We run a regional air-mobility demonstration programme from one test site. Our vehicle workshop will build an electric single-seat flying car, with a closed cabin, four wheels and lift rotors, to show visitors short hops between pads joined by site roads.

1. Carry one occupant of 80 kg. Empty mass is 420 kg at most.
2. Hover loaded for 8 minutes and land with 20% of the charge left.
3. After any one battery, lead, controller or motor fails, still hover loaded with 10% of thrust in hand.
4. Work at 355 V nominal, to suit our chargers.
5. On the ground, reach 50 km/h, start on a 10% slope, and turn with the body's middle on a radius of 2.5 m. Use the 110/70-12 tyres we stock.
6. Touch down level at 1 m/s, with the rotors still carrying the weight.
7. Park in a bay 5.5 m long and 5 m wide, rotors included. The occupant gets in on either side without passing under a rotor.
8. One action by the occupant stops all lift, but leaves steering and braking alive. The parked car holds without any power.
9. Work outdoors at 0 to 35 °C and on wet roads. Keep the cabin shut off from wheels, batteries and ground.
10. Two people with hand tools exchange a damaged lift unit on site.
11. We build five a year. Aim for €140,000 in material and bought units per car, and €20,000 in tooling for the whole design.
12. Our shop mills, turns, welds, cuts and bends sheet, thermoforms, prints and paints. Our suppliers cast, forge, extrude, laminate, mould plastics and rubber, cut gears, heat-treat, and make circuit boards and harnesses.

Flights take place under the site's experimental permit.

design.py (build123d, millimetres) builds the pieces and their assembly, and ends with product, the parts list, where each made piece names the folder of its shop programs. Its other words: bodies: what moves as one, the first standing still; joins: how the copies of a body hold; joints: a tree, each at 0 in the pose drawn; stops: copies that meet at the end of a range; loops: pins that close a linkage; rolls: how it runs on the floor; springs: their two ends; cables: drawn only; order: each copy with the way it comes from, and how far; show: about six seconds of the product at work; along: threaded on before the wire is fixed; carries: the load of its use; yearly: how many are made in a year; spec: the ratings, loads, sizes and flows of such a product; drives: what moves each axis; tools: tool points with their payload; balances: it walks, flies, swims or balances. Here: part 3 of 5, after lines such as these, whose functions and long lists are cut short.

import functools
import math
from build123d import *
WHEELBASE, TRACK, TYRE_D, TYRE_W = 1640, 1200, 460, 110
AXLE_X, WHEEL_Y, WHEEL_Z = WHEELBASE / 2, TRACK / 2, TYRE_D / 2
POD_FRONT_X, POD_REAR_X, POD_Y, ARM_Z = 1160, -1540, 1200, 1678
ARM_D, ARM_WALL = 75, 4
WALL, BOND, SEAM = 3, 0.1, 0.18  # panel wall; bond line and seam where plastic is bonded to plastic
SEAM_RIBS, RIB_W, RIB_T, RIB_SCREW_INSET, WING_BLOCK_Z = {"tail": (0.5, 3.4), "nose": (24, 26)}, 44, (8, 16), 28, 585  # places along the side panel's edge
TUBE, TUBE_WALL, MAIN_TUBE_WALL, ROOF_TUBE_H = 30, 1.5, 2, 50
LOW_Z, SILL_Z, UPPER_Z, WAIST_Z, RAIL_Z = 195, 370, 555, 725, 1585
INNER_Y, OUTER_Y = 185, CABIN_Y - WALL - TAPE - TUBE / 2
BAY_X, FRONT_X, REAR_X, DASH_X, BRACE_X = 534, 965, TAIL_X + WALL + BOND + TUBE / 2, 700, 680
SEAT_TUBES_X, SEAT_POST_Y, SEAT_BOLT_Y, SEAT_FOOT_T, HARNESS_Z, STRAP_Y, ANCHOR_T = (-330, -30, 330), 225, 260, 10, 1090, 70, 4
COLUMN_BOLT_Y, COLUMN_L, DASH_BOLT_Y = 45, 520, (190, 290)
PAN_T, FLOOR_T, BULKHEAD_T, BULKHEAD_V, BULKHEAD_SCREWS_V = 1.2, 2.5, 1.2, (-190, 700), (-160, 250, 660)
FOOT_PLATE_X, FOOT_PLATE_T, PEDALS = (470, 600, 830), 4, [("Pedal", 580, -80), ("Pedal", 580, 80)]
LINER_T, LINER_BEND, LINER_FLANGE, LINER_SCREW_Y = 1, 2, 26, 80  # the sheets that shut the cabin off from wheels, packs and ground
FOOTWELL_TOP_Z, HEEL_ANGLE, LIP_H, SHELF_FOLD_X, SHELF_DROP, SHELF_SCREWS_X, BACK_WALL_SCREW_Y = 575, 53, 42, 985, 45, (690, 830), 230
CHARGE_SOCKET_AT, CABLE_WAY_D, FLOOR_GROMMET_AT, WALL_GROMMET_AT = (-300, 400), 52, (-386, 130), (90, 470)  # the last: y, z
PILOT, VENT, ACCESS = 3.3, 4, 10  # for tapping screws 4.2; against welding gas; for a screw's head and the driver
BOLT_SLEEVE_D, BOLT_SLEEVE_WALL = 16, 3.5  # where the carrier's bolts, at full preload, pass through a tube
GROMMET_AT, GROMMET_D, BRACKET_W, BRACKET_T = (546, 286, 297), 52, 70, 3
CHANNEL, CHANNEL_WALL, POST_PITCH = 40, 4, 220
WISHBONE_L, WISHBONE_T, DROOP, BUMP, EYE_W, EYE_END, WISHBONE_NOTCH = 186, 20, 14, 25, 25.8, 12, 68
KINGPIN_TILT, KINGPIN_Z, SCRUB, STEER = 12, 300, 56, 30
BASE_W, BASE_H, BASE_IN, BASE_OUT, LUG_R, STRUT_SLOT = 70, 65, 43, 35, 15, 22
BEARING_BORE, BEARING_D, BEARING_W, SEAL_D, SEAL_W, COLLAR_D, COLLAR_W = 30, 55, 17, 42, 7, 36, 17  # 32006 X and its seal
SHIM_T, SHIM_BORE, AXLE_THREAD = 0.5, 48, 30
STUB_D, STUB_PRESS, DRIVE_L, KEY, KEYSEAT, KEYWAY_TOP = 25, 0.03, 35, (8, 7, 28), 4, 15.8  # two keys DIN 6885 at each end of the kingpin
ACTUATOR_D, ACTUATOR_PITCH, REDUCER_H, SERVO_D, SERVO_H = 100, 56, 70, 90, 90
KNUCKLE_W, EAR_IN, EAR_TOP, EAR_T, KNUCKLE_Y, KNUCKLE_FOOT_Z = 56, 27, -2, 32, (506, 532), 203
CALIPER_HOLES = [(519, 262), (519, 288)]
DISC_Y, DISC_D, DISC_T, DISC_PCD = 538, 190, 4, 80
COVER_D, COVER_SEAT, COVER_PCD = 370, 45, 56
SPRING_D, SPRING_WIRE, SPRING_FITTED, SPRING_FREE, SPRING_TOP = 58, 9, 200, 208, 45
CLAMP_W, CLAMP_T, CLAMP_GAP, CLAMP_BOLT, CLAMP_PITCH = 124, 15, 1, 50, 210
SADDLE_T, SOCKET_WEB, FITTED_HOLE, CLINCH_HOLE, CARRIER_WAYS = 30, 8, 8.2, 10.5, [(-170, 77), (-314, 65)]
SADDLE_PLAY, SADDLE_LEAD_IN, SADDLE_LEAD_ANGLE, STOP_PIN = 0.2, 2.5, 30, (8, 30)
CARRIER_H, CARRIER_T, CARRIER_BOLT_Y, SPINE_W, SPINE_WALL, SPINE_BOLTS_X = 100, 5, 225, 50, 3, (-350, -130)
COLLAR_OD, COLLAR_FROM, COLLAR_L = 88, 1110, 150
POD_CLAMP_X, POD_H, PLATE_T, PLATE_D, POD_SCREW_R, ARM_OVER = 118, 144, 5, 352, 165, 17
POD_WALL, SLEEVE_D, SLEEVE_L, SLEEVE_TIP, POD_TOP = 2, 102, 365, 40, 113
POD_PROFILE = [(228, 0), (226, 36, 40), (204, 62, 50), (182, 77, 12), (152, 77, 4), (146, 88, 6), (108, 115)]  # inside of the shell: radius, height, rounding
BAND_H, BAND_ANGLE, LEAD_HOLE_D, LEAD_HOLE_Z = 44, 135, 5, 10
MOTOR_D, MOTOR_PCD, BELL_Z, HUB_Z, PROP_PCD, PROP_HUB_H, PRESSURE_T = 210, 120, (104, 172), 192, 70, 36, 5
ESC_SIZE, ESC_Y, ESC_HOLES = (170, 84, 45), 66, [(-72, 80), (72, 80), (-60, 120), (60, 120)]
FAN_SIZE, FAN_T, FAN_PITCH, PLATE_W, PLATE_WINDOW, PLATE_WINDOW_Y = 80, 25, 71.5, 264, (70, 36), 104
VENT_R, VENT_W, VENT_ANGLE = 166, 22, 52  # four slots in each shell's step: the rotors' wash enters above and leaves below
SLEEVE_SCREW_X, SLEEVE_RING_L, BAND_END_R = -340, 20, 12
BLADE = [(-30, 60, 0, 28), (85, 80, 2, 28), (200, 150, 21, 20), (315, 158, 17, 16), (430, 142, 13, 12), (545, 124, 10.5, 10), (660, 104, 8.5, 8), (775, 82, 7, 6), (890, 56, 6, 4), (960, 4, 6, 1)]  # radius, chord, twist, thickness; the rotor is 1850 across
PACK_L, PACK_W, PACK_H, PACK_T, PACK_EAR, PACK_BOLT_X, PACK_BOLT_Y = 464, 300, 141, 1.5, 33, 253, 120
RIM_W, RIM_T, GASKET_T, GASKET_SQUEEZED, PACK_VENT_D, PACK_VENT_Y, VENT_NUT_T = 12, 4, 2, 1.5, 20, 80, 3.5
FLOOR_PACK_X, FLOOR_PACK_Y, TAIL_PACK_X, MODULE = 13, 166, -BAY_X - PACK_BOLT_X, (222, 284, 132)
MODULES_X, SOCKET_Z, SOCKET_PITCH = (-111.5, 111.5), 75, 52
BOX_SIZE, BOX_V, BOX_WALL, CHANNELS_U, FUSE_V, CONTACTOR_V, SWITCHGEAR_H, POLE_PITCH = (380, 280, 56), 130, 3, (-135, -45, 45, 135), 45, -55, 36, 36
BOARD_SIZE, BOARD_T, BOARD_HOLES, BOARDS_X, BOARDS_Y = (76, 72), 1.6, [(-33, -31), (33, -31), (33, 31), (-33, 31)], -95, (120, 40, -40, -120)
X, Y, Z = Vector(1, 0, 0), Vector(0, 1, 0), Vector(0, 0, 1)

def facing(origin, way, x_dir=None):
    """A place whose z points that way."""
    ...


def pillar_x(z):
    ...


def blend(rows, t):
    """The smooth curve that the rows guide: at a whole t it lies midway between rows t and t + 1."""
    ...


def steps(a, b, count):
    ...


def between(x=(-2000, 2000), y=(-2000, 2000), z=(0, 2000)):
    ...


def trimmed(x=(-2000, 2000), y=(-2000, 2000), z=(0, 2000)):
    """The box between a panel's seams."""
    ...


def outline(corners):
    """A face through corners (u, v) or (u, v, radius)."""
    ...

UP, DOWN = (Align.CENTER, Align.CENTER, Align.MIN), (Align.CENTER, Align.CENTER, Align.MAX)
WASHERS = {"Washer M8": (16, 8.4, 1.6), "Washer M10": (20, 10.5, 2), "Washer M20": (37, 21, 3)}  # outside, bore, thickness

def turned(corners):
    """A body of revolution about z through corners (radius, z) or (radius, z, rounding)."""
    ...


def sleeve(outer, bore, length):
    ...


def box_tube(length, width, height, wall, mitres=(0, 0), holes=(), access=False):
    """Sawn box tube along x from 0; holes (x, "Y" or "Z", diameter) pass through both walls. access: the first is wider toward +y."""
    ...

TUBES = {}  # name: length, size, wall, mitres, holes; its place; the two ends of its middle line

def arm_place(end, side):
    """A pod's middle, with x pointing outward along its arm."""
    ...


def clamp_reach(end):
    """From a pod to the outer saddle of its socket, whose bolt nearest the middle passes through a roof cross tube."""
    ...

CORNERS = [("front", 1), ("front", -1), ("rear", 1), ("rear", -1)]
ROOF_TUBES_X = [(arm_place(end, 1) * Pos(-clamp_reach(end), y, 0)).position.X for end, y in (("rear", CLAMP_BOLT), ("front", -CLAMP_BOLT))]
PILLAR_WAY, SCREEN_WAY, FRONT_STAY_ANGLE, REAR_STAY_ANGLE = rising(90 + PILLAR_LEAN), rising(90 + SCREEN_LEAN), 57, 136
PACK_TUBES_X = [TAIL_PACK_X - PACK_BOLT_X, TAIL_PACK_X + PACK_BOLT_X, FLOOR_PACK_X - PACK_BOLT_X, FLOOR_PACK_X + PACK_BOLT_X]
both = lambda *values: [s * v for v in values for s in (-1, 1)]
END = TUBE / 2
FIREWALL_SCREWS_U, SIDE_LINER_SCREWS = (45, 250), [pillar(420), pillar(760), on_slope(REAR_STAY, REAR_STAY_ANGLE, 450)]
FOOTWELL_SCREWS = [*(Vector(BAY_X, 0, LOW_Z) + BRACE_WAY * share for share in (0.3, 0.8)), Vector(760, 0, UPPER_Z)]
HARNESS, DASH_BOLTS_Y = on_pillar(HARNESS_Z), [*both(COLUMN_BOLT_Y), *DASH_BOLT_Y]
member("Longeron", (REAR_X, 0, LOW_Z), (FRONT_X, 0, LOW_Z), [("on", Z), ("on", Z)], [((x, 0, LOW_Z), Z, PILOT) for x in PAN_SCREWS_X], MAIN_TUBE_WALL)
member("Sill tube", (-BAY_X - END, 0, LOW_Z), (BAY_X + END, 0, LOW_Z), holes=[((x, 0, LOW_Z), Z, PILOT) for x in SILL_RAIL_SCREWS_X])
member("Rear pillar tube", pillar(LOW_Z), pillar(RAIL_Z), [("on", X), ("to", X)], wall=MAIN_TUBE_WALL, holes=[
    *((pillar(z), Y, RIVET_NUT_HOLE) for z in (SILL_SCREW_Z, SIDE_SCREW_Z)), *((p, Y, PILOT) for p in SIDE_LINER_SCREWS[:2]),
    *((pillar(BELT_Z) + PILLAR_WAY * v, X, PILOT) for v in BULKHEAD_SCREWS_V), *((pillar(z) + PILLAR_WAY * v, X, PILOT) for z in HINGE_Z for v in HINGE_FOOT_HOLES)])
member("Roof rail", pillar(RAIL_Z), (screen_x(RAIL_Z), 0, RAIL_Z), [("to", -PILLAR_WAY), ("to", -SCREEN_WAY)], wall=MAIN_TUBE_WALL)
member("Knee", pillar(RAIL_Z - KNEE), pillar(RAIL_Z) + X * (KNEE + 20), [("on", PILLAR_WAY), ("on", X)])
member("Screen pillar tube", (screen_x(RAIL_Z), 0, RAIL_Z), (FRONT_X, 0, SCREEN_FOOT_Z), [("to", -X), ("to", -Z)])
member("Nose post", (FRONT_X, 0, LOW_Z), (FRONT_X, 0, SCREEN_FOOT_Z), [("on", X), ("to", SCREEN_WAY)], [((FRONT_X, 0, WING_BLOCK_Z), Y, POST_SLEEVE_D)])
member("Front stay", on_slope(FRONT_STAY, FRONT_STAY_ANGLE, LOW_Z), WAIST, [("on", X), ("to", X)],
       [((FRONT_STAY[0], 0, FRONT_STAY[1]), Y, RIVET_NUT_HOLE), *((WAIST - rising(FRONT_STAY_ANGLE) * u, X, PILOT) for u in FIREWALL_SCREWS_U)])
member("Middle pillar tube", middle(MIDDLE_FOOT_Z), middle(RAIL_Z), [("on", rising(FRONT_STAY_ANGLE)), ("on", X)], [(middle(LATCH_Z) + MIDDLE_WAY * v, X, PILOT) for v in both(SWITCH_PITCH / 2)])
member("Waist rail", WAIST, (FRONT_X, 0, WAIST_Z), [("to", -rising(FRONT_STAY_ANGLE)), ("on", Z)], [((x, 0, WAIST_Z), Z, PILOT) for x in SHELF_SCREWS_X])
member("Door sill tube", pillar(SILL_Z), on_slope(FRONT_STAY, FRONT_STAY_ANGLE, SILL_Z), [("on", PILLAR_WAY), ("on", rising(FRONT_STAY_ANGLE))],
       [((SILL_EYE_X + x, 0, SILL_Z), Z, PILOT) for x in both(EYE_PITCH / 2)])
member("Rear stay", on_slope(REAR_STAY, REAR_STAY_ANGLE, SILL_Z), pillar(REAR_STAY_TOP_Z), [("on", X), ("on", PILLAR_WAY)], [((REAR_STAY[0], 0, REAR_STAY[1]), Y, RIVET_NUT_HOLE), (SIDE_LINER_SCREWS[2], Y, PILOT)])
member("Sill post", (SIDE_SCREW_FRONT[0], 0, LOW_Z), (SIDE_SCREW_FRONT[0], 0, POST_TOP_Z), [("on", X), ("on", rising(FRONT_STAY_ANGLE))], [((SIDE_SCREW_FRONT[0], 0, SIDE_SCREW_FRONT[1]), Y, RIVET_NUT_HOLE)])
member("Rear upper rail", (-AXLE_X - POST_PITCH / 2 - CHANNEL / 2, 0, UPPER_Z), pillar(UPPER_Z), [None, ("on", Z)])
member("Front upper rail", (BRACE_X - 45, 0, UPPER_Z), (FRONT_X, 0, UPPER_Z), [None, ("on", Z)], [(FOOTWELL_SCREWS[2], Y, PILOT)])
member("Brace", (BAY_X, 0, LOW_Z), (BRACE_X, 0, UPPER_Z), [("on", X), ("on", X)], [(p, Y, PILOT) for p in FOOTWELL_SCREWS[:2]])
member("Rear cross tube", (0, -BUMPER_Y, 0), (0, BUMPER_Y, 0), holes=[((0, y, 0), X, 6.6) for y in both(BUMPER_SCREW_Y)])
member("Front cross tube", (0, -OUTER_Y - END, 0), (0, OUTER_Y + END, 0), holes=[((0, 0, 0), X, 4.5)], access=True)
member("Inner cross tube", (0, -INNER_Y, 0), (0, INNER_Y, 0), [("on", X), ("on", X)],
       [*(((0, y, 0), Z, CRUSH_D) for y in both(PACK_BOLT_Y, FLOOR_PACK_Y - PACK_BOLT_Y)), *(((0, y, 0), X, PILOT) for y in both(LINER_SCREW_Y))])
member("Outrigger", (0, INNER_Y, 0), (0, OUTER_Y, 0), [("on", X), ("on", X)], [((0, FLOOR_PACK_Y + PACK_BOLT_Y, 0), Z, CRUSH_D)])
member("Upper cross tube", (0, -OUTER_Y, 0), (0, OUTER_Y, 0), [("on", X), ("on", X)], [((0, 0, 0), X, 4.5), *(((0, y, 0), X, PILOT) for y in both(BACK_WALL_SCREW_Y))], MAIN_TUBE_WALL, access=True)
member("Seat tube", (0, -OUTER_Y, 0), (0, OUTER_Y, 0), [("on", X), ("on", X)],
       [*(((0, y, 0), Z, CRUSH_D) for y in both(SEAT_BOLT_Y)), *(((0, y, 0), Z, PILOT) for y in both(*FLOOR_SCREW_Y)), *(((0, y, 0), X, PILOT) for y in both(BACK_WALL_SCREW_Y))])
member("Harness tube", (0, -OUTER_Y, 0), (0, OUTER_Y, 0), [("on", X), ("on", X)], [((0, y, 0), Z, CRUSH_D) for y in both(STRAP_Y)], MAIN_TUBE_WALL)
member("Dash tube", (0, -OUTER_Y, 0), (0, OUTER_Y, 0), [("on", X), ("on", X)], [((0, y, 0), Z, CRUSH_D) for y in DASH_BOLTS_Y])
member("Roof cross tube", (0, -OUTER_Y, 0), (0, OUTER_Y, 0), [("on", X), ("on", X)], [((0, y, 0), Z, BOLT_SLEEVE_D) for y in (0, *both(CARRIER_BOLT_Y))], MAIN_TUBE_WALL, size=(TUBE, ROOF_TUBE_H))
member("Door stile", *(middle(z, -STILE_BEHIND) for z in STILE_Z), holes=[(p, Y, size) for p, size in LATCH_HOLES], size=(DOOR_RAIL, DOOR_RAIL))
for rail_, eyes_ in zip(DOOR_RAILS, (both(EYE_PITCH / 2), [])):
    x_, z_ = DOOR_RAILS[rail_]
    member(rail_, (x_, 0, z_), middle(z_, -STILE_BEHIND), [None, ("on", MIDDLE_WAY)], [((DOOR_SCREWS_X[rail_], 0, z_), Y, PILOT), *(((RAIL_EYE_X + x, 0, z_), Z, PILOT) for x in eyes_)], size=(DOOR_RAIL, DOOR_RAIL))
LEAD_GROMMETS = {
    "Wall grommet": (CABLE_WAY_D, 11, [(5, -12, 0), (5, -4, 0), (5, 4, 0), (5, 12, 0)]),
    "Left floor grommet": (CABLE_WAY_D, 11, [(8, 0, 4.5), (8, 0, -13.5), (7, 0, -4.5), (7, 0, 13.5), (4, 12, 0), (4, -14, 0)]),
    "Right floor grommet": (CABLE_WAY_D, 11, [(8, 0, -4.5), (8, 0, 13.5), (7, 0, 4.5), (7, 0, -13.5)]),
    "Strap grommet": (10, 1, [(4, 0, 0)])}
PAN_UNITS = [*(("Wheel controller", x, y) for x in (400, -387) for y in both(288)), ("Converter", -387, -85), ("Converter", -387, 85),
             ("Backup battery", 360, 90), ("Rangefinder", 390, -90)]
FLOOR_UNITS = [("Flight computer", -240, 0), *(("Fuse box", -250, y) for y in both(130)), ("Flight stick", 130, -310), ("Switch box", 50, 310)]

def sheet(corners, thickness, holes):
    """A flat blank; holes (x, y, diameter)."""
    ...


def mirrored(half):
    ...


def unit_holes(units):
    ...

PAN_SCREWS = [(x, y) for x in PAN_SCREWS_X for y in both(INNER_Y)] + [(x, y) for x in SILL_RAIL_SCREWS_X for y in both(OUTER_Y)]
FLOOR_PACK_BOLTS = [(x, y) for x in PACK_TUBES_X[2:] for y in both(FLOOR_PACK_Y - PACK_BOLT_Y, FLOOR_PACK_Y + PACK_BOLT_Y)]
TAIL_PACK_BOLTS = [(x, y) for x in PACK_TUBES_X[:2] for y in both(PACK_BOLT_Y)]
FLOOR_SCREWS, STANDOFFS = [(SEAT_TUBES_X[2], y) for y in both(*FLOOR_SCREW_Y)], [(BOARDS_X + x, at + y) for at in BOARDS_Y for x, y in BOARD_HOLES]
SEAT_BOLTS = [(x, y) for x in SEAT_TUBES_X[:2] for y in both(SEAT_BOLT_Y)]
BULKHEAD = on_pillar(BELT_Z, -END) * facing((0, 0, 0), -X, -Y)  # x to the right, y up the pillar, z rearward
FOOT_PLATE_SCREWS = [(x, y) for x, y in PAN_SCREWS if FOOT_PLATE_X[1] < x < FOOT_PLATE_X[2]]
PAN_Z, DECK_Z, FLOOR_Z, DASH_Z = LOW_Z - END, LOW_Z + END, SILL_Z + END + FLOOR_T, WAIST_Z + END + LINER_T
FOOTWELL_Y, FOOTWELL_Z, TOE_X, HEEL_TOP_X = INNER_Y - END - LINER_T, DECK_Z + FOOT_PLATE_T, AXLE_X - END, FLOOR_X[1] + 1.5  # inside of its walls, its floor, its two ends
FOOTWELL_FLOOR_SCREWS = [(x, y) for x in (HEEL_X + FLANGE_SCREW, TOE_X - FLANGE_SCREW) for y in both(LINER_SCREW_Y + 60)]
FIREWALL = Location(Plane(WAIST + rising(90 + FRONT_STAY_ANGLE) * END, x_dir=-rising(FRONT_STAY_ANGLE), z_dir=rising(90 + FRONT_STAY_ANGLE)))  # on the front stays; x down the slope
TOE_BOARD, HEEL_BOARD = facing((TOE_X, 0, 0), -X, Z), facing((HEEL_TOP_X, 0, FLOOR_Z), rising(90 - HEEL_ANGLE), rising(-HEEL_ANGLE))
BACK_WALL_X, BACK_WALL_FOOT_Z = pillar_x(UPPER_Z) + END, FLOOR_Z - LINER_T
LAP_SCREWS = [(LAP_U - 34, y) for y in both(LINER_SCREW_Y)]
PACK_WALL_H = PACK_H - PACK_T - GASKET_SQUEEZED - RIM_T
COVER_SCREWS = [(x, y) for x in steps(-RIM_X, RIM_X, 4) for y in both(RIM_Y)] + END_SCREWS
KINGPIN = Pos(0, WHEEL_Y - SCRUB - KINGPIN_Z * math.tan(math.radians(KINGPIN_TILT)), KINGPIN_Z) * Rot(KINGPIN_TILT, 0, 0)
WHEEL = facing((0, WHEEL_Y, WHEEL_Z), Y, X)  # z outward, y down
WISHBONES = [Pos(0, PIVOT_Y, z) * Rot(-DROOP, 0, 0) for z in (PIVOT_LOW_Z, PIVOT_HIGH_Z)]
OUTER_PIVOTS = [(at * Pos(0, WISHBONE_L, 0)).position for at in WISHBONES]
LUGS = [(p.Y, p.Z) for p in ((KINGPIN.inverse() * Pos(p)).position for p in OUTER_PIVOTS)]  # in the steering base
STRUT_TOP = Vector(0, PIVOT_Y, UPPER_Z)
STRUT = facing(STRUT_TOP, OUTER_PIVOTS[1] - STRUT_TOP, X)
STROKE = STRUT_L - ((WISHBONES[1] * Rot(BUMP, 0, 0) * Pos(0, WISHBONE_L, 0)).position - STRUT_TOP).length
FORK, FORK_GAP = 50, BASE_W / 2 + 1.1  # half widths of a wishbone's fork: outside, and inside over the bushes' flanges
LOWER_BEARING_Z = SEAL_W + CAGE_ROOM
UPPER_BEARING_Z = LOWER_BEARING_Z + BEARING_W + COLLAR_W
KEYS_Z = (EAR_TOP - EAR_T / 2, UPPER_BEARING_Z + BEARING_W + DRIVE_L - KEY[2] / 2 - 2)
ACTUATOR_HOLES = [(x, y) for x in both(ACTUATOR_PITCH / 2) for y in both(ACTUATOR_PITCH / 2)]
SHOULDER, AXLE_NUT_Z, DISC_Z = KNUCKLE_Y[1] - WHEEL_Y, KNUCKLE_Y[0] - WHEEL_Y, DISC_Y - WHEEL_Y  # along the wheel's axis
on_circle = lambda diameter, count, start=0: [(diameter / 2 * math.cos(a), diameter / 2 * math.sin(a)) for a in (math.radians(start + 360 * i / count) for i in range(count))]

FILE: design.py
def make_hub_stator():
    with BuildPart() as part:
        add(turned([(0, AXLE_NUT_Z - AXLE_THREAD), (10, AXLE_NUT_Z - AXLE_THREAD), (10, AXLE_NUT_Z + 1), (STUB_D / 2 - 0.01, AXLE_NUT_Z + 1), (STUB_D / 2 - 0.01, SHOULDER), (17.5, SHOULDER), (17.5, -30), (24, -30), (24, -4), (88, -4),
                    (88, -22), (120, -22), (120, 22), (88, 22), (88, 4), (24, 4), (24, 22), (12.5, 22), (12.5, 36), (0, 36)]))
        with Locations((0, -STUB_D / 2, SHOULDER - 12)):
            Box(7.96, 6, 20)
    return part.part


def make_hub_rotor():
    """The motor's shell with its 12 x 2.75 rim."""
    seat = DISC_Z + DISC_T
    with BuildPart() as part:
        add(turned([(0, COVER_SEAT), (0, 36.2), (12.55, 36.2), (12.55, 22.1), (40, 22.1), (40, 30), (121, 30), (121, -32), (40, -32), (40, -30.1), (17.55, -30.1), (17.55, DISC_Z), (29.9, DISC_Z), (29.9, seat), (50, seat), (50, -40),
                    (132, -40), (132, -12), (146, -16), (148, -40), (165, -40), (165, -35), (152.4, -35), (152.4, 35), (165, 35), (165, 40), (148, 40), (146, 16), (132, 12), (132, 38), (45, 38), (42, COVER_SEAT)]))
        with Locations(*((*p, seat) for p in on_circle(DISC_PCD, 4, 45))):
            Cylinder(3, 12, align=UP, mode=Mode.SUBTRACT)
        with Locations(*((*p, COVER_SEAT) for p in on_circle(COVER_PCD, 3, 90))):
            Cylinder(2.5, 12, align=DOWN, mode=Mode.SUBTRACT)
    return part.part


def make_tyre():
    r, w = TYRE_D / 2, TYRE_W / 2
    half = [(152.4, 27), (152.4, 35), (165.5, 35), (172, 48, 8), (192, w + 1.5, 40), (222, 48, 22), (r, 18, 90), (r, 14), (r - 4, 13), (r - 4, 9), (r, 8)]
    inside = [(r - 12, 34, 25), (190, 47, 14), (168, 27)]
    flipped = lambda corners: [(c[0], -c[1], *c[2:]) for c in corners[::-1]]
    return turned(half + flipped(half) + flipped(inside) + inside)


def make_brake_disc():
    with BuildPart() as part:
        add(sleeve(DISC_D, 60, DISC_T))
        with Locations(*on_circle(DISC_PCD, 4, 45)):
            Hole(3.3)
        with Locations(*on_circle(120, 8)):
            Hole(10)
    return part.part


def make_caliper():
    x = KNUCKLE_W / 2
    with BuildPart() as part:
        add(between((x, x + 8), (508, 530), (228, 299)))
        add(between((x, 80), (508, 530), (228, 248)))
        with BuildSketch(Plane.XZ.offset(-500)), Locations((92, 222)):
            RectangleRounded(44, 60, 12)
        extrude(amount=-56)
        with Locations(facing((0, DISC_Y - 0.3, WHEEL_Z), Y)):
            Cylinder(DISC_D / 2 + 2, DISC_T + 0.6, align=UP, mode=Mode.SUBTRACT)
        with Locations(*(facing((x + 8, *hole), X) for hole in CALIPER_HOLES)):
            Hole(4.5, 8)
    return part.part


def make_wheel_cover():
    r = COVER_D / 2
    with BuildPart() as part:
        add(turned([(0, COVER_SEAT), (40, COVER_SEAT), (40, 59), (108, 66, 200), (r - 14, 62, 14), (r - 2.5, 56), (r, 56), (r - 11, 64.5, 16), (108, 68.6, 200), (40, 61.5), (0, 61.5)]))
        with Locations(*((*p, 61.5) for p in on_circle(COVER_PCD, 3, 90))):
            CounterBoreHole(2.75, 5.5, 4.5)
    return part.part


# ======== Roof carrier, arms and pods
def clamp_outline(height, bore=ARM_D):
    """One half of a split clamp, drawn across the arm."""
    with BuildSketch() as sketch:
        add(outline([(-CLAMP_W / 2, CLAMP_GAP / 2, 1), (CLAMP_W / 2, CLAMP_GAP / 2, 1), (CLAMP_W / 2, height / 2, 3), (-CLAMP_W / 2, height / 2, 3)]))
        Circle(bore / 2, mode=Mode.SUBTRACT)
    return sketch.face()


def make_pod_clamp():
    """z along the arm, y up"""
    with BuildPart() as part:
        with BuildSketch():
            add(clamp_outline(POD_H))
        extrude(amount=CLAMP_T / 2, both=True)
        with Locations(*(facing((x, 0, 0), Y) for x in (-CLAMP_BOLT, 0, CLAMP_BOLT))):
            Hole(4.25, POD_H)
    return part.part


SOCKET_H, SOCKET_L = (CARRIER_H - CLAMP_GAP) / 2, CLAMP_PITCH + SADDLE_T
SOCKET_AXIS = (SOCKET_H - CARRIER_H) / 2  # the arm's axis, in a socket half
SADDLE_R, SADDLE_AXIS, SADDLE_MOUTHS = (ARM_D + SADDLE_PLAY) / 2, SOCKET_AXIS - SADDLE_PLAY / 2, (SADDLE_T - SOCKET_L / 2, SOCKET_L / 2)
SOCKET_HOLES = [*((y, z) for y in both(CLAMP_PITCH / 2) for z in both(CLAMP_BOLT)), (-CLAMP_PITCH / 2, 0)]  # the last is for the cross bolt


def socket_outline():
    return outline(mirrored([(y, CLAMP_W / 2, 4) for y in both(SOCKET_L / 2)]))


def socket_window():
    return outline(mirrored([(y, CLAMP_W / 2 - SOCKET_WEB, 10) for y in both(SOCKET_L / 2 - SADDLE_T)]))


def make_socket_half():
    """Two saddles, and two webs that turn the arm's moment into push and pull in the carrier's plates. y along the arm, x away from the split"""
    with BuildPart() as part:
        with BuildSketch(Plane.YZ):
            add(socket_outline())
            add(socket_window(), mode=Mode.SUBTRACT)
            with Locations(*SOCKET_HOLES):
                Circle(FITTED_HOLE / 2, mode=Mode.SUBTRACT)
        extrude(amount=SOCKET_H / 2, both=True)
        with Locations(facing((SADDLE_AXIS, 0, 0), Y)):
            Hole(SADDLE_R, SOCKET_L)
            with Locations(*((0, 0, y) for y in SADDLE_MOUTHS)):  # the arm lifts the upper half as it enters
                Cone(SADDLE_R, SADDLE_R + SADDLE_LEAD_IN * math.tan(math.radians(SADDLE_LEAD_ANGLE)), SADDLE_LEAD_IN, align=DOWN, mode=Mode.SUBTRACT)
    return part.part


def socket_place(end, side):
    """The middle of an arm's socket, with x pointing outward."""
    return arm_place(end, side) * Pos(-clamp_reach(end) - CLAMP_PITCH / 2, 0, 0)


def socket_bolts(end, side):
    return [tuple((socket_place(end, side) * Pos(*hole)).position)[:2] for hole in SOCKET_HOLES]


CARRIER_FOOT, CARRIER_TOP = (ARM_Z + z for z in both(CARRIER_H / 2 + CARRIER_T))
CROSS_BOLTS = [socket_bolts(*corner)[-1] for corner in CORNERS]
CARRIER_BOLTS = [p for corner in CORNERS for p in socket_bolts(*corner)[:-1]] + [(x, 0) for x in (*ROOF_TUBES_X, *SPINE_BOLTS_X)]
STOP_PINS = [tuple((socket_place(*corner) * Pos(-(CLAMP_PITCH + STOP_PIN[0]) / 2 - ARM_OVER, 0)).position)[:2] for corner in CORNERS]  # the arms' ends land on them
CARRIER_GROMMETS = [(x, way) for x, y in CARRIER_WAYS for way in both(y)]


def carrier_plate(hole, more=()):
    rear, front = ROOF_TUBES_X[0] - 26, ROOF_TUBES_X[1] + 26
    corners = mirrored([(rear, 238, 20), (rear + 97, 332, 30), (-400, 165, 80), (-90, 165, 80), (front - 92, 334, 30), (front, 238, 20)])
    return sheet(corners, CARRIER_T, [*((*p, hole) for p in CARRIER_BOLTS + CROSS_BOLTS), *((x, y, 70) for x in (rear + 56, front - 54) for y in both(82)), *more])


def make_lower_carrier_plate():
    return carrier_plate(FITTED_HOLE, [*((*p, CABLE_WAY_D) for p in CARRIER_GROMMETS), *((*p, STOP_PIN[0]) for p in STOP_PINS)])


def make_upper_carrier_plate():
    return carrier_plate(CLINCH_HOLE)


def make_clinch_nut():
    shank = CLINCH_HOLE / 2 + 0.04
    return turned([(4, -3), (shank, -3), (shank, 0), (10, 0), (10, 2), (6.5, 3), (6.5, 6), (4, 6)])


SPINE_X, SPINE_SLEEVE_HOLE = ROOF_TUBES_X[0] - 20, BOLT_SLEEVE_D + 0.5
SPINE_L, SPINE_HOLES = ROOF_TUBES_X[1] + 20 - SPINE_X, [x - SPINE_X for x in (*ROOF_TUBES_X, *SPINE_BOLTS_X)]


def make_spine():
    return box_tube(SPINE_L, SPINE_W, CARRIER_H, SPINE_WALL, holes=[(x, "Z", SPINE_SLEEVE_HOLE) for x in SPINE_HOLES])


def make_spine_sleeve():
    return sleeve(BOLT_SLEEVE_D, BOLT_SLEEVE_D - 2 * BOLT_SLEEVE_WALL, CARRIER_H)


def arm_span(end):
    """Its two ends and its two cross holes, from the pod's middle."""
    inner = -clamp_reach(end) - CLAMP_PITCH
    return inner - ARM_OVER, POD_CLAMP_X + ARM_OVER, (inner, POD_CLAMP_X)


def make_arm(end):
    start, finish, holes = arm_span(end)
    with BuildPart() as part:
        with BuildSketch(Plane.YZ.offset(start)):
            Circle(ARM_D / 2)
            Circle(ARM_D / 2 - ARM_WALL, mode=Mode.SUBTRACT)
        extrude(amount=finish - start)
        with Locations(*((x, 0, 0) for x in holes)):
            Hole(4.25, ARM_D)
    return part.part


def make_arm_collar():
    r, bore = COLLAR_OD / 2, ARM_D / 2 + 0.1
    return turned([(bore, 0), (r - 2, 0), (r, 3), (r, 26), (r - 2, 27), (r - 2, 31), (r, 32), (r, COLLAR_L), (bore, COLLAR_L)])


POD_SCREWS, MOTOR_SCREWS, PROP_SCREWS = on_circle(2 * POD_SCREW_R, 4, 45), on_circle(MOTOR_PCD, 6), on_circle(PROP_PCD, 6)
POD_BOLTS = [(x, y) for x in both(POD_CLAMP_X) for y in both(CLAMP_BOLT)] + [(POD_CLAMP_X, 0)]
MOTOR_FOOT_Z = POD_H / 2 + PLATE_T


def make_motor_plate():
    with BuildPart() as part:
        with BuildSketch():
            Circle(PLATE_D / 2)
            Rectangle(2 * POD_CLAMP_X + 40, PLATE_W, mode=Mode.INTERSECT)
            Circle(30, mode=Mode.SUBTRACT)
            for places, diameter in ((POD_BOLTS, 8.5), (MOTOR_SCREWS, 9), (ESC_HOLES, 5.5), (POD_SCREWS, 4)):
                with Locations(*places):
                    Circle(diameter / 2, mode=Mode.SUBTRACT)
            with GridLocations(0, 2 * PLATE_WINDOW_Y, 1, 2):  # cooling air
                SlotOverall(*PLATE_WINDOW, mode=Mode.SUBTRACT)
        extrude(amount=PLATE_T)
    return part.part


def pod_body(out, foot=0):
    """The upper half of a pod with its sleeve, out beyond the shell's inner face; the arm lies along -x."""
    tip = ARM_D / 2 + 1
    with BuildSketch() as profile:
        add(outline([(-50, foot - 30), (POD_PROFILE[0][0] + 2, foot - 30), *POD_PROFILE[1:], (-50, POD_PROFILE[-1][1])]))
        if out:
            offset(amount=out)
        split(bisect_by=Plane.YZ)
    r, slope = SLEEVE_D / 2 - POD_WALL + out, (SLEEVE_D / 2 - POD_WALL - tip) / SLEEVE_TIP
    with BuildPart() as part:
        with BuildSketch(Plane.XZ):
            add(profile.sketch)
        revolve(axis=Axis.Z)
        with Locations(facing((0, 0, 0), -X, -Z)):
            add(turned([(0, 100), (r + 4, 100), (r, SLEEVE_L, 30), (r - slope * (SLEEVE_TIP + 10), SLEEVE_L + SLEEVE_TIP + 10), (0, SLEEVE_L + SLEEVE_TIP + 25)]))
    return part.part


def pod_vents():
    with BuildSketch() as sketch:
        for middle in range(0, 360, 90):
            SlotArc(Edge.make_circle(VENT_R, start_angle=middle - VENT_ANGLE / 2, end_angle=middle + VENT_ANGLE / 2), VENT_W)
    return sketch.sketch


def sleeve_radius(x):
    """Of the inside of a shell's sleeve, which has a little draft."""
    return SLEEVE_D / 2 - POD_WALL + 4 * (SLEEVE_L + x) / (SLEEVE_L - 100)


def make_pod_shell():
    vents = pod_vents()
    with BuildPart() as part:
        add(pod_body(POD_WALL))
        add(pod_body(0), mode=Mode.SUBTRACT)
        add(trimmed(x=(-SLEEVE_L - SLEEVE_TIP, 300), z=(0, POD_TOP)), mode=Mode.INTERSECT)
        with Locations(*((*p, MOTOR_FOOT_Z + POD_WALL) for p in POD_SCREWS)):
            Hole(2.25, 5)
        with Locations(facing((0, POD_PROFILE[0][0], LEAD_HOLE_Z), Y)):
            Hole(LEAD_HOLE_D / 2, 6)
        with Locations((SLEEVE_SCREW_X, 0, SLEEVE_D / 2)):
            Hole(2.4, 6)
        extrude(vents, amount=POD_TOP, mode=Mode.SUBTRACT)
    return part.part


def make_sleeve_ring():
    """Bonded on the arm, it carries the sleeves of both shells; z = 0 at their screws, and points to the pod"""
    half, bore = SLEEVE_RING_L / 2, ARM_D / 2 + 0.1
    rim = [(sleeve_radius(SLEEVE_SCREW_X + z) - 0.05, z) for z in both(half)]
    with BuildPart() as part:
        add(turned([(bore, -half), *rim, (bore, half)]))
        with Locations(facing((0, 0, 0), X)):
            Hole(PILOT / 2, SLEEVE_D)
    return part.part


def make_pod_lamp():
    """A blue position light; two of them cover the seam of the shells."""
    r = POD_PROFILE[0][0] + POD_WALL + BOND
    lean = (POD_PROFILE[0][0] + 2 - POD_PROFILE[1][0]) / (POD_PROFILE[1][1] + 30) * BAND_H / 2
    with BuildPart() as part:
        with BuildSketch(Plane.XZ.rotated((0, 0, -BAND_ANGLE / 2))):
            add(outline([(r - lean, -BAND_H / 2), (r + 1, -BAND_H / 2), (r + 2, 0, 100), (r + 1, BAND_H / 2), (r - lean, BAND_H / 2), (r + 0.2, 0)]))
        revolve(axis=Axis.Z, revolution_arc=BAND_ANGLE)
        with BuildSketch(Plane.YZ.rotated((0, 0, BAND_ANGLE / 2))):  # the end toward the arm is rounded
            Rectangle(2 * BAND_END_R, BAND_H + 2)
            with Locations((-BAND_H / 2 - 0.2, 0)):
                RectangleRounded(BAND_H, BAND_H + 0.4, BAND_END_R, mode=Mode.SUBTRACT)
        extrude(amount=2 * r, mode=Mode.SUBTRACT)
    return part.part


def make_lift_stator():
    """Foot, bearing tube and wound stack; z from the pod's middle."""
    foot = MOTOR_FOOT_Z
    with BuildPart() as part:
        add(turned([(0, foot), (75, foot), (75, foot + 16), (36, foot + 18), (36, 128), (66, 128), (66, 110), (93, 110), (93, 156), (66, 156), (66, 136), (36, 136), (36, 160), (15.04, 160), (15.04, 96), (21, 96), (21, 88), (0, 88)]))
        with Locations(*((*p, foot) for p in MOTOR_SCREWS)):
            Cylinder(4, 14, align=UP, mode=Mode.SUBTRACT)
    return part.part


def make_lift_rotor():
    r, (low, high) = MOTOR_D / 2, BELL_Z
    with BuildPart() as part:
        add(turned([(0, 89), (20, 89), (20, 95.9), (15, 95.9), (15, 160.1), (40, 160.1), (40, 166), (94, 166), (94, low), (r, low), (r, high, 3), (92, high), (88, 186), (55, 186), (55, HUB_Z), (10, HUB_Z), (10, HUB_Z + 14), (0, HUB_Z + 14)]))
        with Locations((0, 0, high + 2)), PolarLocations(78, 12):  # the cooling fan's mouths
            Box(36, 24, 9, align=UP, mode=Mode.SUBTRACT)
        with PolarLocations(70, 12):
            with Locations((0, 0, 160)):
                Cylinder(8, 16, align=UP, mode=Mode.SUBTRACT)
        with Locations(*((*p, HUB_Z) for p in PROP_SCREWS)):
            Cylinder(4, 18, align=DOWN, mode=Mode.SUBTRACT)
    return part.part


def make_propeller(hand):
    """hand 1 turns anticlockwise as seen from above; z = 0 in the hub's middle."""
    sections = []
    for radius, chord, twist, thickness in (blend(BLADE, t) for t in steps(0, len(BLADE) - 2, 12)):
        camber = 0.04 * chord * min(twist / 6, 1)
        shape = [((0.4 - (1 - math.cos(a)) / 2) * chord * hand, thickness / 2 * math.sin(a) * (1 + 0.45 * math.cos(a)) + camber * (math.sin(a) ** 2 - 0.5)) for a in (math.tau * i / 12 for i in range(12))]
        plane = Plane.YZ.offset(radius).rotated((twist * hand, 0, 0))
        sections.append(Wire([Edge.make_spline([plane.from_local_coords(p) for p in shape], periodic=True, parameters=list(range(13)))]))
    with BuildPart() as part:
        Cylinder(58, PROP_HUB_H)
        for turn in (0, 180):
            add(Solid.make_loft(sections), rotation=(0, 0, turn))
        Hole(10.02, PROP_HUB_H)
        with Locations(*PROP_SCREWS):
            Hole(4.2, PROP_HUB_H)
    return part.part


def make_pressure_plate():
    with BuildPart() as part:
        add(sleeve(100, 20, PRESSURE_T))
        with Locations(*PROP_SCREWS):
            Hole(4.25)
    return part.part


FAN_Y = ESC_Y + ESC_SIZE[1] / 2
FAN_HOLES = [(way * FAN_PITCH / 2, FAN_Y + way * FAN_PITCH / 2) for way in both(1)]


def make_motor_controller():
    """It hangs under the motor plate, whose underside is z = 0."""
    length, width, height = ESC_SIZE
    with BuildPart() as part:
        with BuildSketch(), Locations((0, FAN_Y)):
            RectangleRounded(length, width, 10)
        extrude(amount=-height)
        with Locations((0, FAN_Y, -height)), GridLocations(11, 0, 13, 1):
            Box(7, width, 20, align=UP, mode=Mode.SUBTRACT)
        with Locations(*((*p, -height) for p in FAN_HOLES)):
            Cylinder(5.5, 22, align=UP)
            Cylinder(2, 14, align=UP, mode=Mode.SUBTRACT)
        with Locations(*ESC_HOLES):
            Cylinder(2.5, 10, align=DOWN, mode=Mode.SUBTRACT)
    return part.part


def make_controller_fan():
    """It blows onto the controller's fins, whose tips are z = 0; its blades are left out"""
    with BuildPart() as part:
        with BuildSketch():
            RectangleRounded(FAN_SIZE, FAN_SIZE, 4)
            Circle(FAN_SIZE / 2 - 2, mode=Mode.SUBTRACT)
            Circle(16)
            Rectangle(FAN_SIZE - 2, 4)
            Rectangle(4, FAN_SIZE - 2)
            with GridLocations(FAN_PITCH, FAN_PITCH, 2, 2):
                Circle(2.25, mode=Mode.SUBTRACT)
        extrude(amount=-FAN_T)
    return part.part


# ======== Where each copy sits, what holds it, and when it goes in
PLACES, BODIES, JOINS, JOINTS, STOPS, LOOPS, SPRINGS, DRIVES, CABLES, ORDER = {}, {"frame": []}, [], [], [], [], [], [], [], []
SIDES, FLIP, HALF_TURN = {1: "left", -1: "right"}, Rot(180, 0, 0), Rot(0, 0, 180)


def place(name, at, body="frame"):
    PLACES.setdefault(name, []).append(at)
    copy = f"{name}-{len(PLACES[name])}"
    BODIES.setdefault(body, []).append(copy)
    return copy


def pointing(at, local=Z):
    return (at * Pos(local)).position - at.position


def put(steps_, copies, way=None, travel=40):
    """way: where the copies come from, or a list of moves from their place outward."""
    step = {"put": [copies] if isinstance(copies, str) else list(copies)}
    if isinstance(way, list):
        step["path"] = [list(move) for move in way]
    elif way is not None:
        step.update({"from": list(way), "travel": travel})
    steps_.append(step)
    return copies


def fit(steps_, name, at, way=None, travel=40, body="frame", joins=(), how="weld"):
    copy = put(steps_, place(name, at, body), way, travel)
    JOINS.extend([copy, other, how] for other in joins)
    return copy


def built(steps_, name, group, way, travel=40):
    steps_.append({"group": name, "steps": group})
    put(steps_, "@" + name, way, travel)


def screw(steps_, name, places, body="frame", grip=None, travel=None, then=(), washer=None):
    """Screws that bear at the places; grip: the distance from there to a nut; then: the rest of the way out."""
    size, length = name.split()[-1].lstrip("M").split("x")
    under = WASHERS[washer][2] if washer else 0
    for way in sorted({tuple(round(c, 4) for c in pointing(at)) for at in places}):
        row = [at for at in places if (pointing(at) - Vector(way)).length < 1e-3]
        path = [pointing(row[0]) * (travel or int(length) + 20), *then]
        if washer:
            put(steps_, [place(washer, at, body) for at in row], path)
        put(steps_, [place(name, at * Pos(0, 0, under), body) for at in row], path)
        if grip:
            put(steps_, [place("Nut M8" if "Shoulder" in name else f"Nut M{size}", at * Pos(0, 0, -grip) * FLIP, body) for at in row], -pointing(row[0]), round(int(length) - grip + 20))


def hinge(name, on, moves, at, local=Z, **more):
    JOINTS.append({"name": name, "type": "hinge", "on": on, "moves": moves, "at": list(at.position), "axis": list(pointing(at, local)), **more})


def cable(diameter, finish, points, radius=None):
    """A cable on the frame: straight runs between the points, with round bends."""
    points, through = [Vector(p) for p in points], []
    ways = [(b - a).normalized() for a, b in zip(points, points[1:])]
    for p, before, after in zip(points[1:], ways, ways[1:]):
        reach = (radius or 3.2 * diameter) * math.tan(math.radians(before.get_angle(after)) / 2)
        through += [(p - before * reach, before), (p + after * reach, after)] if reach > 1 else [(p, before)]
    CABLES.append({"d": diameter, "finish": finish, "through": [["frame", list(p), list(way)] for p, way in [(points[0], ways[0]), *through, (points[-1], ways[-1])]]})


def plug(steps_, width, at, length, tube, ends=(0, 1), body="frame"):
    for end in ends:
        mouth = at * facing((end * length, 0, 0), X if end else -X, Y)
        fit(steps_, f"Tube plug {width}", mouth, pointing(mouth), 15, body, [tube], "press")

def weld_frame():
    tubes = []

    def tube(name, at, way):
        a, b = ((at * Pos(node)).position for node in TUBES[name]["nodes"])
        line = Edge.make_line(a, b)
        meets = [copy for copy, other in tubes if other.distance_to(line) < 1 and (other % 0).cross(line % 0).length > 0.01]
        copy = fit(ORDER, name, at * TUBES[name]["at"], way if tubes else None, joins=meets)
        tubes.append((copy, line))
        return copy

    def pair(name, y, way=None):
        return {side: tube(name, Pos(0, side * y, 0), way or Y * side) for side in SIDES}

    def across_at(name, x, z, way=Z):
        return tube(name, Pos(x, 0, z), way)

    frame = {"rear": across_at("Rear cross tube", REAR_X, LOW_Z), "Longeron": pair("Longeron", INNER_Y, Z), "front": across_at("Front cross tube", FRONT_X, LOW_Z)}
    for x in PACK_TUBES_X:
        across_at("Inner cross tube", x, LOW_Z)
    for x in (*PACK_TUBES_X[2:], *both(BAY_X)):
        for turn in (Rot(), HALF_TURN):
            tube("Outrigger", Pos(x, 0, LOW_Z) * turn, Z)
    for name in ("Sill tube", "Rear pillar tube", "Front stay", "Sill post", "Door sill tube", "Rear stay", "Nose post", "Waist rail", "Screen pillar tube", "Roof rail", "Knee", "Middle pillar tube"):
        frame[name] = pair(name, OUTER_Y)
    for x in SEAT_TUBES_X:
        across_at("Seat tube", x, SILL_Z)
    across_at("Dash tube", DASH_X, WAIST_Z)
    harness = tube("Harness tube", HARNESS, X)
    across_at("Upper cross tube", pillar_x(UPPER_Z), UPPER_Z)
    across_at("Upper cross tube", FRONT_X, UPPER_Z)
    frame.update({"rear rail": pair("Rear upper rail", INNER_Y), "front rail": pair("Front upper rail", INNER_Y)})
    pair("Brace", INNER_Y)
    for x in both(AXLE_X):
        across_at("Inner cross tube", x, UPPER_Z)
    for x in ROOF_TUBES_X:
        copy = fit(ORDER, "Roof cross tube", Pos(x, 0, CARRIER_FOOT - ROOF_TUBE_H / 2) * TUBES["Roof cross tube"]["at"], Z, joins=frame["Roof rail"].values())
        for y in (0, *both(CARRIER_BOLT_Y)):
            fit(ORDER, "Roof sleeve", Pos(x, y, CARRIER_FOOT - ROOF_TUBE_H), Z, 60, joins=[copy])
    nearest = lambda *p: [min(tubes, key=lambda tube_: tube_[1].distance_to(p))[0]]
    bolts = [*((*p, LOW_Z) for p in (*FLOOR_PACK_BOLTS, *TAIL_PACK_BOLTS)), *((DASH_X, y, WAIST_Z) for y in DASH_BOLTS_Y)]
    for x, y, z in bolts:
        fit(ORDER, "Crush sleeve", Pos(x, y, z - END), Z, joins=nearest(x, y, z))
    for p in SEAT_BOLTS:
        fit(ORDER, "Threaded sleeve", Pos(*p, SILL_Z - END), Z, joins=nearest(*p, SILL_Z))
    for y in both(STRAP_Y):
        fit(ORDER, "Threaded sleeve", HARNESS * Pos(0, y, -END), PILLAR_WAY, joins=[harness])
    for side, post in frame["Nose post"].items():
        fit(ORDER, "Post sleeve", facing((FRONT_X, side * (OUTER_Y - END), WING_BLOCK_Z), Y * side), Y * side, joins=[post])
    for end, side in CORNERS:
        at, rail = corner_place(end, side), frame[f"{end} rail"][side]
        for x in both(POST_PITCH / 2):
            fit(ORDER, "Wishbone post", at * Pos(x, INNER_Y + END, LOW_Z - END), Y * side, joins=[frame["Longeron"][side], rail])
        fit(ORDER, "Strut bracket", at * Pos(0, INNER_Y + END, UPPER_Z - END), Y * side, joins=[rail])
    grommets = [facing((way * GROMMET_AT[0], side * GROMMET_AT[1], GROMMET_AT[2]), X * side, Y * side) for way in both(1) for side in SIDES]
    brackets = [fit(ORDER, "Cable bracket", at * Pos(0, 0, -BRACKET_T / 2), Z, joins=nearest(*tuple(at.position)[:2], LOW_Z)) for at in grommets]
    for at, bracket in zip(grommets, brackets):
        fit(ORDER, "Cable grommet", at * Pos(0, 0, -BRACKET_T / 2), pointing(at), 12, joins=[bracket], how="press")
    for name, ends in (("Rear cross tube", (0, 1)), ("Front cross tube", (0, 1)), ("Sill tube", (0, 1)), ("Rear upper rail", (0,)), ("Front upper rail", (0,))):
        for count, at in enumerate(PLACES[name], 1):
            plug(ORDER, TUBE, at, TUBES[name]["length"], f"{name}-{count}", ends)
    return frame


def corner_place(end, side):
    return Pos(AXLE_X if end == "front" else -AXLE_X, 0, 0) * (Rot() if side > 0 else HALF_TURN)


def fit_corner(end, side):
    name, corner = f"{end} {SIDES[side]}", corner_place(end, side)
    lower, upper, base, knuckle, wheel, damper, rod = (f"{name} {part}" for part in ("lower wishbone", "upper wishbone", "steering base", "knuckle", "wheel", "damper", "damper rod"))
    kingpin, hub, strut, out = corner * KINGPIN, corner * WHEEL, corner * STRUT, Y * side
    up, inward = pointing(kingpin), -side if end == "front" else side  # inward: toward the cabin, along the corner's x
    for body, at in zip((lower, upper), WISHBONES):
        group = []
        wishbone = fit(group, "Wishbone", corner * at, body=body)
        eye_face = lambda x, way, more=0: corner * at * facing((x + way * (EYE_W / 2 + more), 0, 0), X * way)
        for seat in (eye_face(x, way) for x in both(POST_PITCH / 2) for way in both(1)):
            fit(group, "Wishbone bush", seat, pointing(seat), 20, body, [wishbone], "press")
        built(ORDER, body, group, out, 60)
        # Washers, chosen on assembly to set the caster, locate the wishbone in one post; in the other it floats 2 each way
        put(ORDER, [place("Washer M10", eye_face(POST_PITCH / 2, way, 1.1)) for way in both(1)], [Z * 25, out * 50])
        screw(ORDER, "Shoulder screw 10x40", [corner * at * facing((way * (POST_PITCH + CHANNEL) / 2, 0, 0), X * way) for way in both(1)], grip=CHANNEL)
    body_, rod_, spring = put(ORDER, [place("Damper", strut, damper), place("Damper rod", strut, rod), place("Spring", strut * Pos(0, 0, SPRING_TOP), damper)], pointing(strut, Y * (1 if pointing(strut, Y).Z > 0 else -1)), 80)
    screw(ORDER, "Shoulder screw 10x40", [corner * facing(STRUT_TOP - X * (side * CHANNEL / 2), X * -side)], grip=CHANNEL)  # heads aft, where a key has room

    unit, shaft, tyre_group = [], [], []
    housing = fit(unit, "Steering base", kingpin, body=base)
    for lug in LUGS:
        for way in both(1):
            seat = kingpin * facing((way * BASE_W / 2, *lug), X * way)
            fit(unit, "Flanged bush", seat, pointing(seat), 25, base, [housing], "press")
    fit(unit, "Shaft seal", kingpin, -up, 20, base, [housing], "press")
    seats = [kingpin * Pos(0, 0, LOWER_BEARING_Z), kingpin * Pos(0, 0, UPPER_BEARING_Z + BEARING_W) * FLIP]
    keys = [[kingpin * turn * Pos(STUB_D / 2 - KEYSEAT, 0, z) for turn in (Rot(), HALF_TURN)] for z in KEYS_Z]
    fit(unit, "Bearing cup", seats[0], up, 70, base, [housing], "press")
    pin = fit(shaft, "Kingpin", kingpin, body=knuckle)
    for seat in seats:
        fit(shaft, "Bearing cone", seat, -pointing(seat), 65, knuckle, [pin], "press")
    for at in keys[1]:
        fit(shaft, "Key 8x7", at, pointing(at, X), 10, knuckle, [pin], "press")
    built(unit, f"{name} kingpin", shaft, up, 110)
    fit(unit, "Bearing cup", seats[1], up, 60, base, [housing], "press")
    fit(unit, "Bearing shim", kingpin * Pos(0, 0, UPPER_BEARING_Z + BEARING_W), up, 45, base)
    top = kingpin * Pos(0, 0, BASE_H)
    actuator = put(unit, [place("Steering actuator", top, base), place("Steering output", top, knuckle)], up, 50)
    screw(unit, "Cap screw M6x80", [top * Pos(*p, REDUCER_H) for p in ACTUATOR_HOLES], base)
    for at in keys[0]:
        fit(unit, "Key 8x7", at, pointing(at, X), 10, knuckle, [pin], "press")
    fit(unit, "Knuckle", corner, -up, 45, knuckle, [pin], "press")
    foot = kingpin * Pos(0, 0, EAR_TOP - EAR_T) * FLIP
    fit(unit, "Kingpin washer", foot, [-up * 6, X * 80], body=knuckle)
    screw(unit, "Cap screw M8x20", [foot * Pos(0, 0, 3)], knuckle)
    stator, rotor, tyre = put(tyre_group, [place("Hub motor stator", hub, knuckle), place("Hub motor shell", hub, wheel), place("Tyre", hub, wheel)])
    fit(tyre_group, "Brake disc", hub * Pos(0, 0, DISC_Z), -out, 60, wheel)
    screw(tyre_group, "Button screw M6x12", [hub * Pos(*p, DISC_Z) * FLIP for p in on_circle(DISC_PCD, 4, 45)], wheel)
    built(unit, wheel, tyre_group, out, 60)
    fit(unit, "Washer M20", hub * Pos(0, 0, AXLE_NUT_Z) * FLIP, -out, AXLE_THREAD + 1, knuckle)
    fit(unit, "Axle nut", hub * Pos(0, 0, AXLE_NUT_Z - WASHERS["Washer M20"][2]) * FLIP, -out, AXLE_THREAD - 2, knuckle)
    fit(unit, "Brake caliper", corner, [X * (34 * side), -out * 200], body=knuckle)
    screw(unit, "Cap screw M8x20", [corner * facing((KNUCKLE_W / 2 + 8, *p), X) for p in CALIPER_HOLES], knuckle)
    fit(unit, "Wheel cover", hub, out, 40, wheel)
    screw(unit, "Button screw M5x20", [hub * Pos(*p, COVER_SEAT + 12) for p in on_circle(COVER_PCD, 3, 90)], wheel)
    built(ORDER, f"{name} corner", unit, pointing(kingpin, Y), 200)
    for body, at in zip((lower, upper), WISHBONES):
        screw(ORDER, "Shoulder screw 10x100", [corner * at * facing((inward * FORK, WISHBONE_L, 0), X * inward)], body, 2 * FORK)

    pivots = [corner * Pos(p) for p in OUTER_PIVOTS]
    hinge(f"{name} suspension", "frame", lower, corner * WISHBONES[0], X, range=[0, BUMP])
    hinge(f"{name} lower outer pivot", lower, base, pivots[0], X)
    hinge(f"{name} upper pivot", "frame", upper, corner * WISHBONES[1], X)
    hinge(f"{name} strut pivot", "frame", damper, strut, X)
    JOINTS.append({"name": f"{name} strut", "type": "slide", "on": damper, "moves": rod, "at": list(strut.position), "axis": list(-pointing(strut)), "range": [0, STROKE]})
    hinge(f"{name} steering", base, knuckle, kingpin, range=[-STEER, STEER])
    hinge(f"{name} wheel", knuckle, wheel, facing(hub.position, Y))
    LOOPS.extend({"between": [upper, other], "at": list(pivots[1].position), "axis": [1, 0, 0]} for other in (base, rod))
    STOPS.extend({"joint": f"{name} suspension", "at": angle, "between": [body_, rod_]} for angle in (0, BUMP))
    SPRINGS.append({"copy": spring, "from": [damper, list((strut * Pos(0, 0, SPRING_TOP)).position)], "to": [rod, list((strut * Pos(0, 0, SPRING_TOP + SPRING_FITTED)).position)]})
    # Steering: a servo of 1.27 N m x 100 x 0.8 efficiency. Wheel: direct drive, 60 km/h; its brake is the caliper, which springs shut without current
    DRIVES.append({"joint": f"{name} steering", "by": actuator, "rated": 100, "peak": 150, "speed": 45, "brake": True})
    DRIVES.append({"joint": f"{name} wheel", "by": [stator, rotor], "rated": 60, "peak": 100, "speed": 4140, "brake": True})
    return [f"{name} wheel", tyre]


FLOOR_PACKS = [Pos(FLOOR_PACK_X, y, DECK_Z) * HALF_TURN for y in both(FLOOR_PACK_Y)]
TAIL_PACKS = [Pos(TAIL_PACK_X, 0, DECK_Z + z) for z in (0, PACK_H)]
BOX = BULKHEAD * Pos(0, BOX_V, BULKHEAD_T)
BOARDS = [Pos(BOARDS_X, y, FLOOR_Z - FLOOR_T + 8) for y in BOARDS_Y]
TAPPING = "Tapping screw 4.2x13"


def flat(side, y, thickness):
    """The place of a piece that is drawn in x and z of the body; its inner face is y from the middle."""
    return Location(Plane.XZ.offset(-side * y - (thickness if side > 0 else 0)))


def fit_units(group, units, z, thickness):
    for name, x, y in units:
        fit(group, name, Pos(x, y, z), Z)
    screw(group, "Button screw M5x10" if thickness < 3 else "Button screw M5x12", [Pos(x, y, z - thickness) * FLIP for x, y, _ in unit_holes(units)])


def fit_pack(name, at, way, travel=None):
    group, ends = [], [at * turn * facing((PACK_L / 2, 0, SOCKET_Z), X, Y) for turn in (Rot(), HALF_TURN)]
    tray = fit(group, "Pack tray", at)
    walls = [fit(group, "Pack end", end * Pos(0, -SOCKET_Z, -PACK_T), Z, 140, joins=[tray]) for end in ends]
    fit(group, "Pack rim", at * Pos(0, 0, PACK_WALL_H), Z, joins=[tray, *walls])
    for end, unit in zip(ends, ("Pack socket", "Service plug")):
        fit(group, unit, end, pointing(end))
        screw(group, "Button screw M5x12", [end * Pos(x, 0, -PACK_T) * FLIP for x in both(SOCKET_PITCH / 2)], grip=4 + PACK_T)
        fit(group, "Pack vent", end * Pos(PACK_VENT_Y, 0), pointing(end), 15)
        fit(group, "Vent nut", end * Pos(PACK_VENT_Y, 0, -PACK_T) * FLIP, [-pointing(end) * 20, Z * 100])
    for x in MODULES_X:
        fit(group, "Cell module", at * Pos(x, 0, PACK_T), Z, 150, joins=[tray], how="glue")
    fit(group, "Pack gasket", at * Pos(0, 0, PACK_WALL_H + RIM_T), Z)
    fit(group, "Pack cover", at * Pos(0, 0, PACK_H - PACK_T), Z)
    screw(group, "Button screw M4x8", [at * Pos(*p, PACK_H) for p in COVER_SCREWS])
    built(ORDER, name, group, way, travel)


def fit_footwell():
    fit(ORDER, "Toe board", TOE_BOARD, -Z, 440)
    screw(ORDER, TAPPING, [TOE_BOARD * Pos(UPPER_Z, y, LINER_T) for y in both(LINER_SCREW_Y)])
    for side in SIDES:
        fit(ORDER, "Footwell wall", flat(side, FOOTWELL_Y, LINER_T), -Z, 440)
        screw(ORDER, TAPPING, [facing(p + Y * (side * FOOTWELL_Y), -Y * side) for p in FOOTWELL_SCREWS])
    fit(ORDER, "Foot plate", Pos(0, 0, DECK_Z), X, 540)
    screw(ORDER, TAPPING, [Pos(*p, FOOTWELL_Z) for p in FOOT_PLATE_SCREWS])
    screw(ORDER, "Button screw M5x10", [Pos(*p, FOOTWELL_Z + LINER_T) for p in FOOTWELL_FLOOR_SCREWS[2:]])
    put(ORDER, [place(name, Pos(x, y, FOOTWELL_Z)) for name, x, y in PEDALS], [Z * 10, -X * 170, Z * 1600])
    screw(ORDER, "Button screw M5x12", [Pos(x, y, DECK_Z) * FLIP for x, y, _ in unit_holes(PEDALS)])


def fit_packs():
    pan, stack = [], PACK_T + TUBE + PAN_T
    fit(pan, "Belly pan", Pos(0, 0, PAN_Z - PAN_T))
    fit_units(pan, PAN_UNITS, PAN_Z, PAN_T)
    built(ORDER, "belly pan", pan, -Z, 220)
    screw(ORDER, TAPPING, [Pos(*p, PAN_Z - PAN_T) * FLIP for p in PAN_SCREWS])
    for side, at in zip(both(1), FLOOR_PACKS):
        fit_pack(f"{SIDES[side]} pack", at, Y * side, 420)
    screw(ORDER, "Cap screw M8x45", [Pos(*p, DECK_Z + PACK_T) for p in FLOOR_PACK_BOLTS], grip=stack, washer="Washer M8")
    fit_pack("lower tail pack", TAIL_PACKS[0], -X, 650)
    put(ORDER, [place("Pack spacer", Pos(*p, DECK_Z + PACK_T)) for p in TAIL_PACK_BOLTS], Z, 150)
    fit_pack("upper tail pack", TAIL_PACKS[1], [Z * 4, -X * 650])
    screw(ORDER, "Cap screw M8x190", [Pos(*p, DECK_Z + PACK_H + PACK_T) for p in TAIL_PACK_BOLTS], grip=stack + PACK_H, travel=440, then=[-X * 700], washer="Washer M8")


def fit_cabin():
    floor, back, back_wall = [], [], facing((BACK_WALL_X, 0, 0), X, Z)
    wall = fit(back, "Lower bulkhead", back_wall)
    ways = facing((BACK_WALL_X, *WALL_GROMMET_AT), X, Y), *(Pos(FLOOR_GROMMET_AT[0], side * FLOOR_GROMMET_AT[1], BACK_WALL_FOOT_Z) for side in SIDES)
    for name, at in zip(LEAD_GROMMETS, ways):
        fit(back, name, at, pointing(at), 15, joins=[wall], how="press")
    built(ORDER, "lower bulkhead", back, [Z * 30, X * 100, Z * 500, Y * 850])
    screw(ORDER, TAPPING, [at for y in both(BACK_WALL_SCREW_Y) for at in (back_wall * Pos(UPPER_Z, y, LINER_T), facing((SEAT_TUBES_X[0] - END - LINER_T, y, SILL_Z), -X))])
    sheet_ = fit(floor, "Cabin floor", Pos(0, 0, FLOOR_Z - FLOOR_T))
    fit_units(floor, FLOOR_UNITS, FLOOR_Z, FLOOR_T)
    posts = put(floor, [place("Standoff", Pos(*p, FLOOR_Z - FLOOR_T)) for p in STANDOFFS], -Z, 15)
    JOINS.extend([post, sheet_, "press"] for post in posts)
    put(floor, [place("Stop board", at) for at in BOARDS], Z)
    screw(floor, "Cap screw M3x6", [at * Pos(*p, BOARD_T) for at in BOARDS for p in BOARD_HOLES])
    built(ORDER, "cabin floor", floor, [Z * 420, -X * 100, Y * 850])
    fit(ORDER, "Heel board", HEEL_BOARD, [Z * 620, Y * 850])
    screw(ORDER, TAPPING, [Pos(x, y, FLOOR_Z + (LINER_T if abs(y) < FOOTWELL_Y else 0)) for x, y in FLOOR_SCREWS])
    screw(ORDER, "Button screw M5x10", [Pos(*p, FOOTWELL_Z + LINER_T) for p in FOOTWELL_FLOOR_SCREWS[:2]])
    fit(ORDER, "Firewall", FIREWALL, [Z * 360, Y * 900])
    screw(ORDER, TAPPING, [FIREWALL * Pos(u, y, LINER_T) for u in FIREWALL_SCREWS_U for y in both(OUTER_Y)], then=[Z * 360, Y * 900])
    screw(ORDER, "Button screw M5x10", [FIREWALL * Pos(*p, LINER_T) for p in LAP_SCREWS], grip=2 * LINER_T)
    fit(ORDER, "Dash shelf", Pos(0, 0, DASH_Z - LINER_T), [Z * 25, -X * 200, Z * 130, Y * 900])
    screw(ORDER, TAPPING, [Pos(x, y, DASH_Z) for x in SHELF_SCREWS_X for y in both(OUTER_Y)])
    fit(ORDER, "Seat", Pos(0, 0, FLOOR_Z), Z, 1300)
    screw(ORDER, "Cap screw M8x40", [Pos(*p, FLOOR_Z + SEAT_FOOT_T) for p in SEAT_BOLTS])
    screw(ORDER, "Cap screw M8x20", [HARNESS * Pos(0, y, END + ANCHOR_T) for y in both(STRAP_Y)])
    for name, y in (("Hand wheel", 0), ("Display", sum(DASH_BOLT_Y) / 2)):
        fit(ORDER, name, Pos(DASH_X, y, DASH_Z), Z)
    screw(ORDER, "Cap screw M8x45", [Pos(DASH_X, y, WAIST_Z - END) * FLIP for y in DASH_BOLTS_Y])
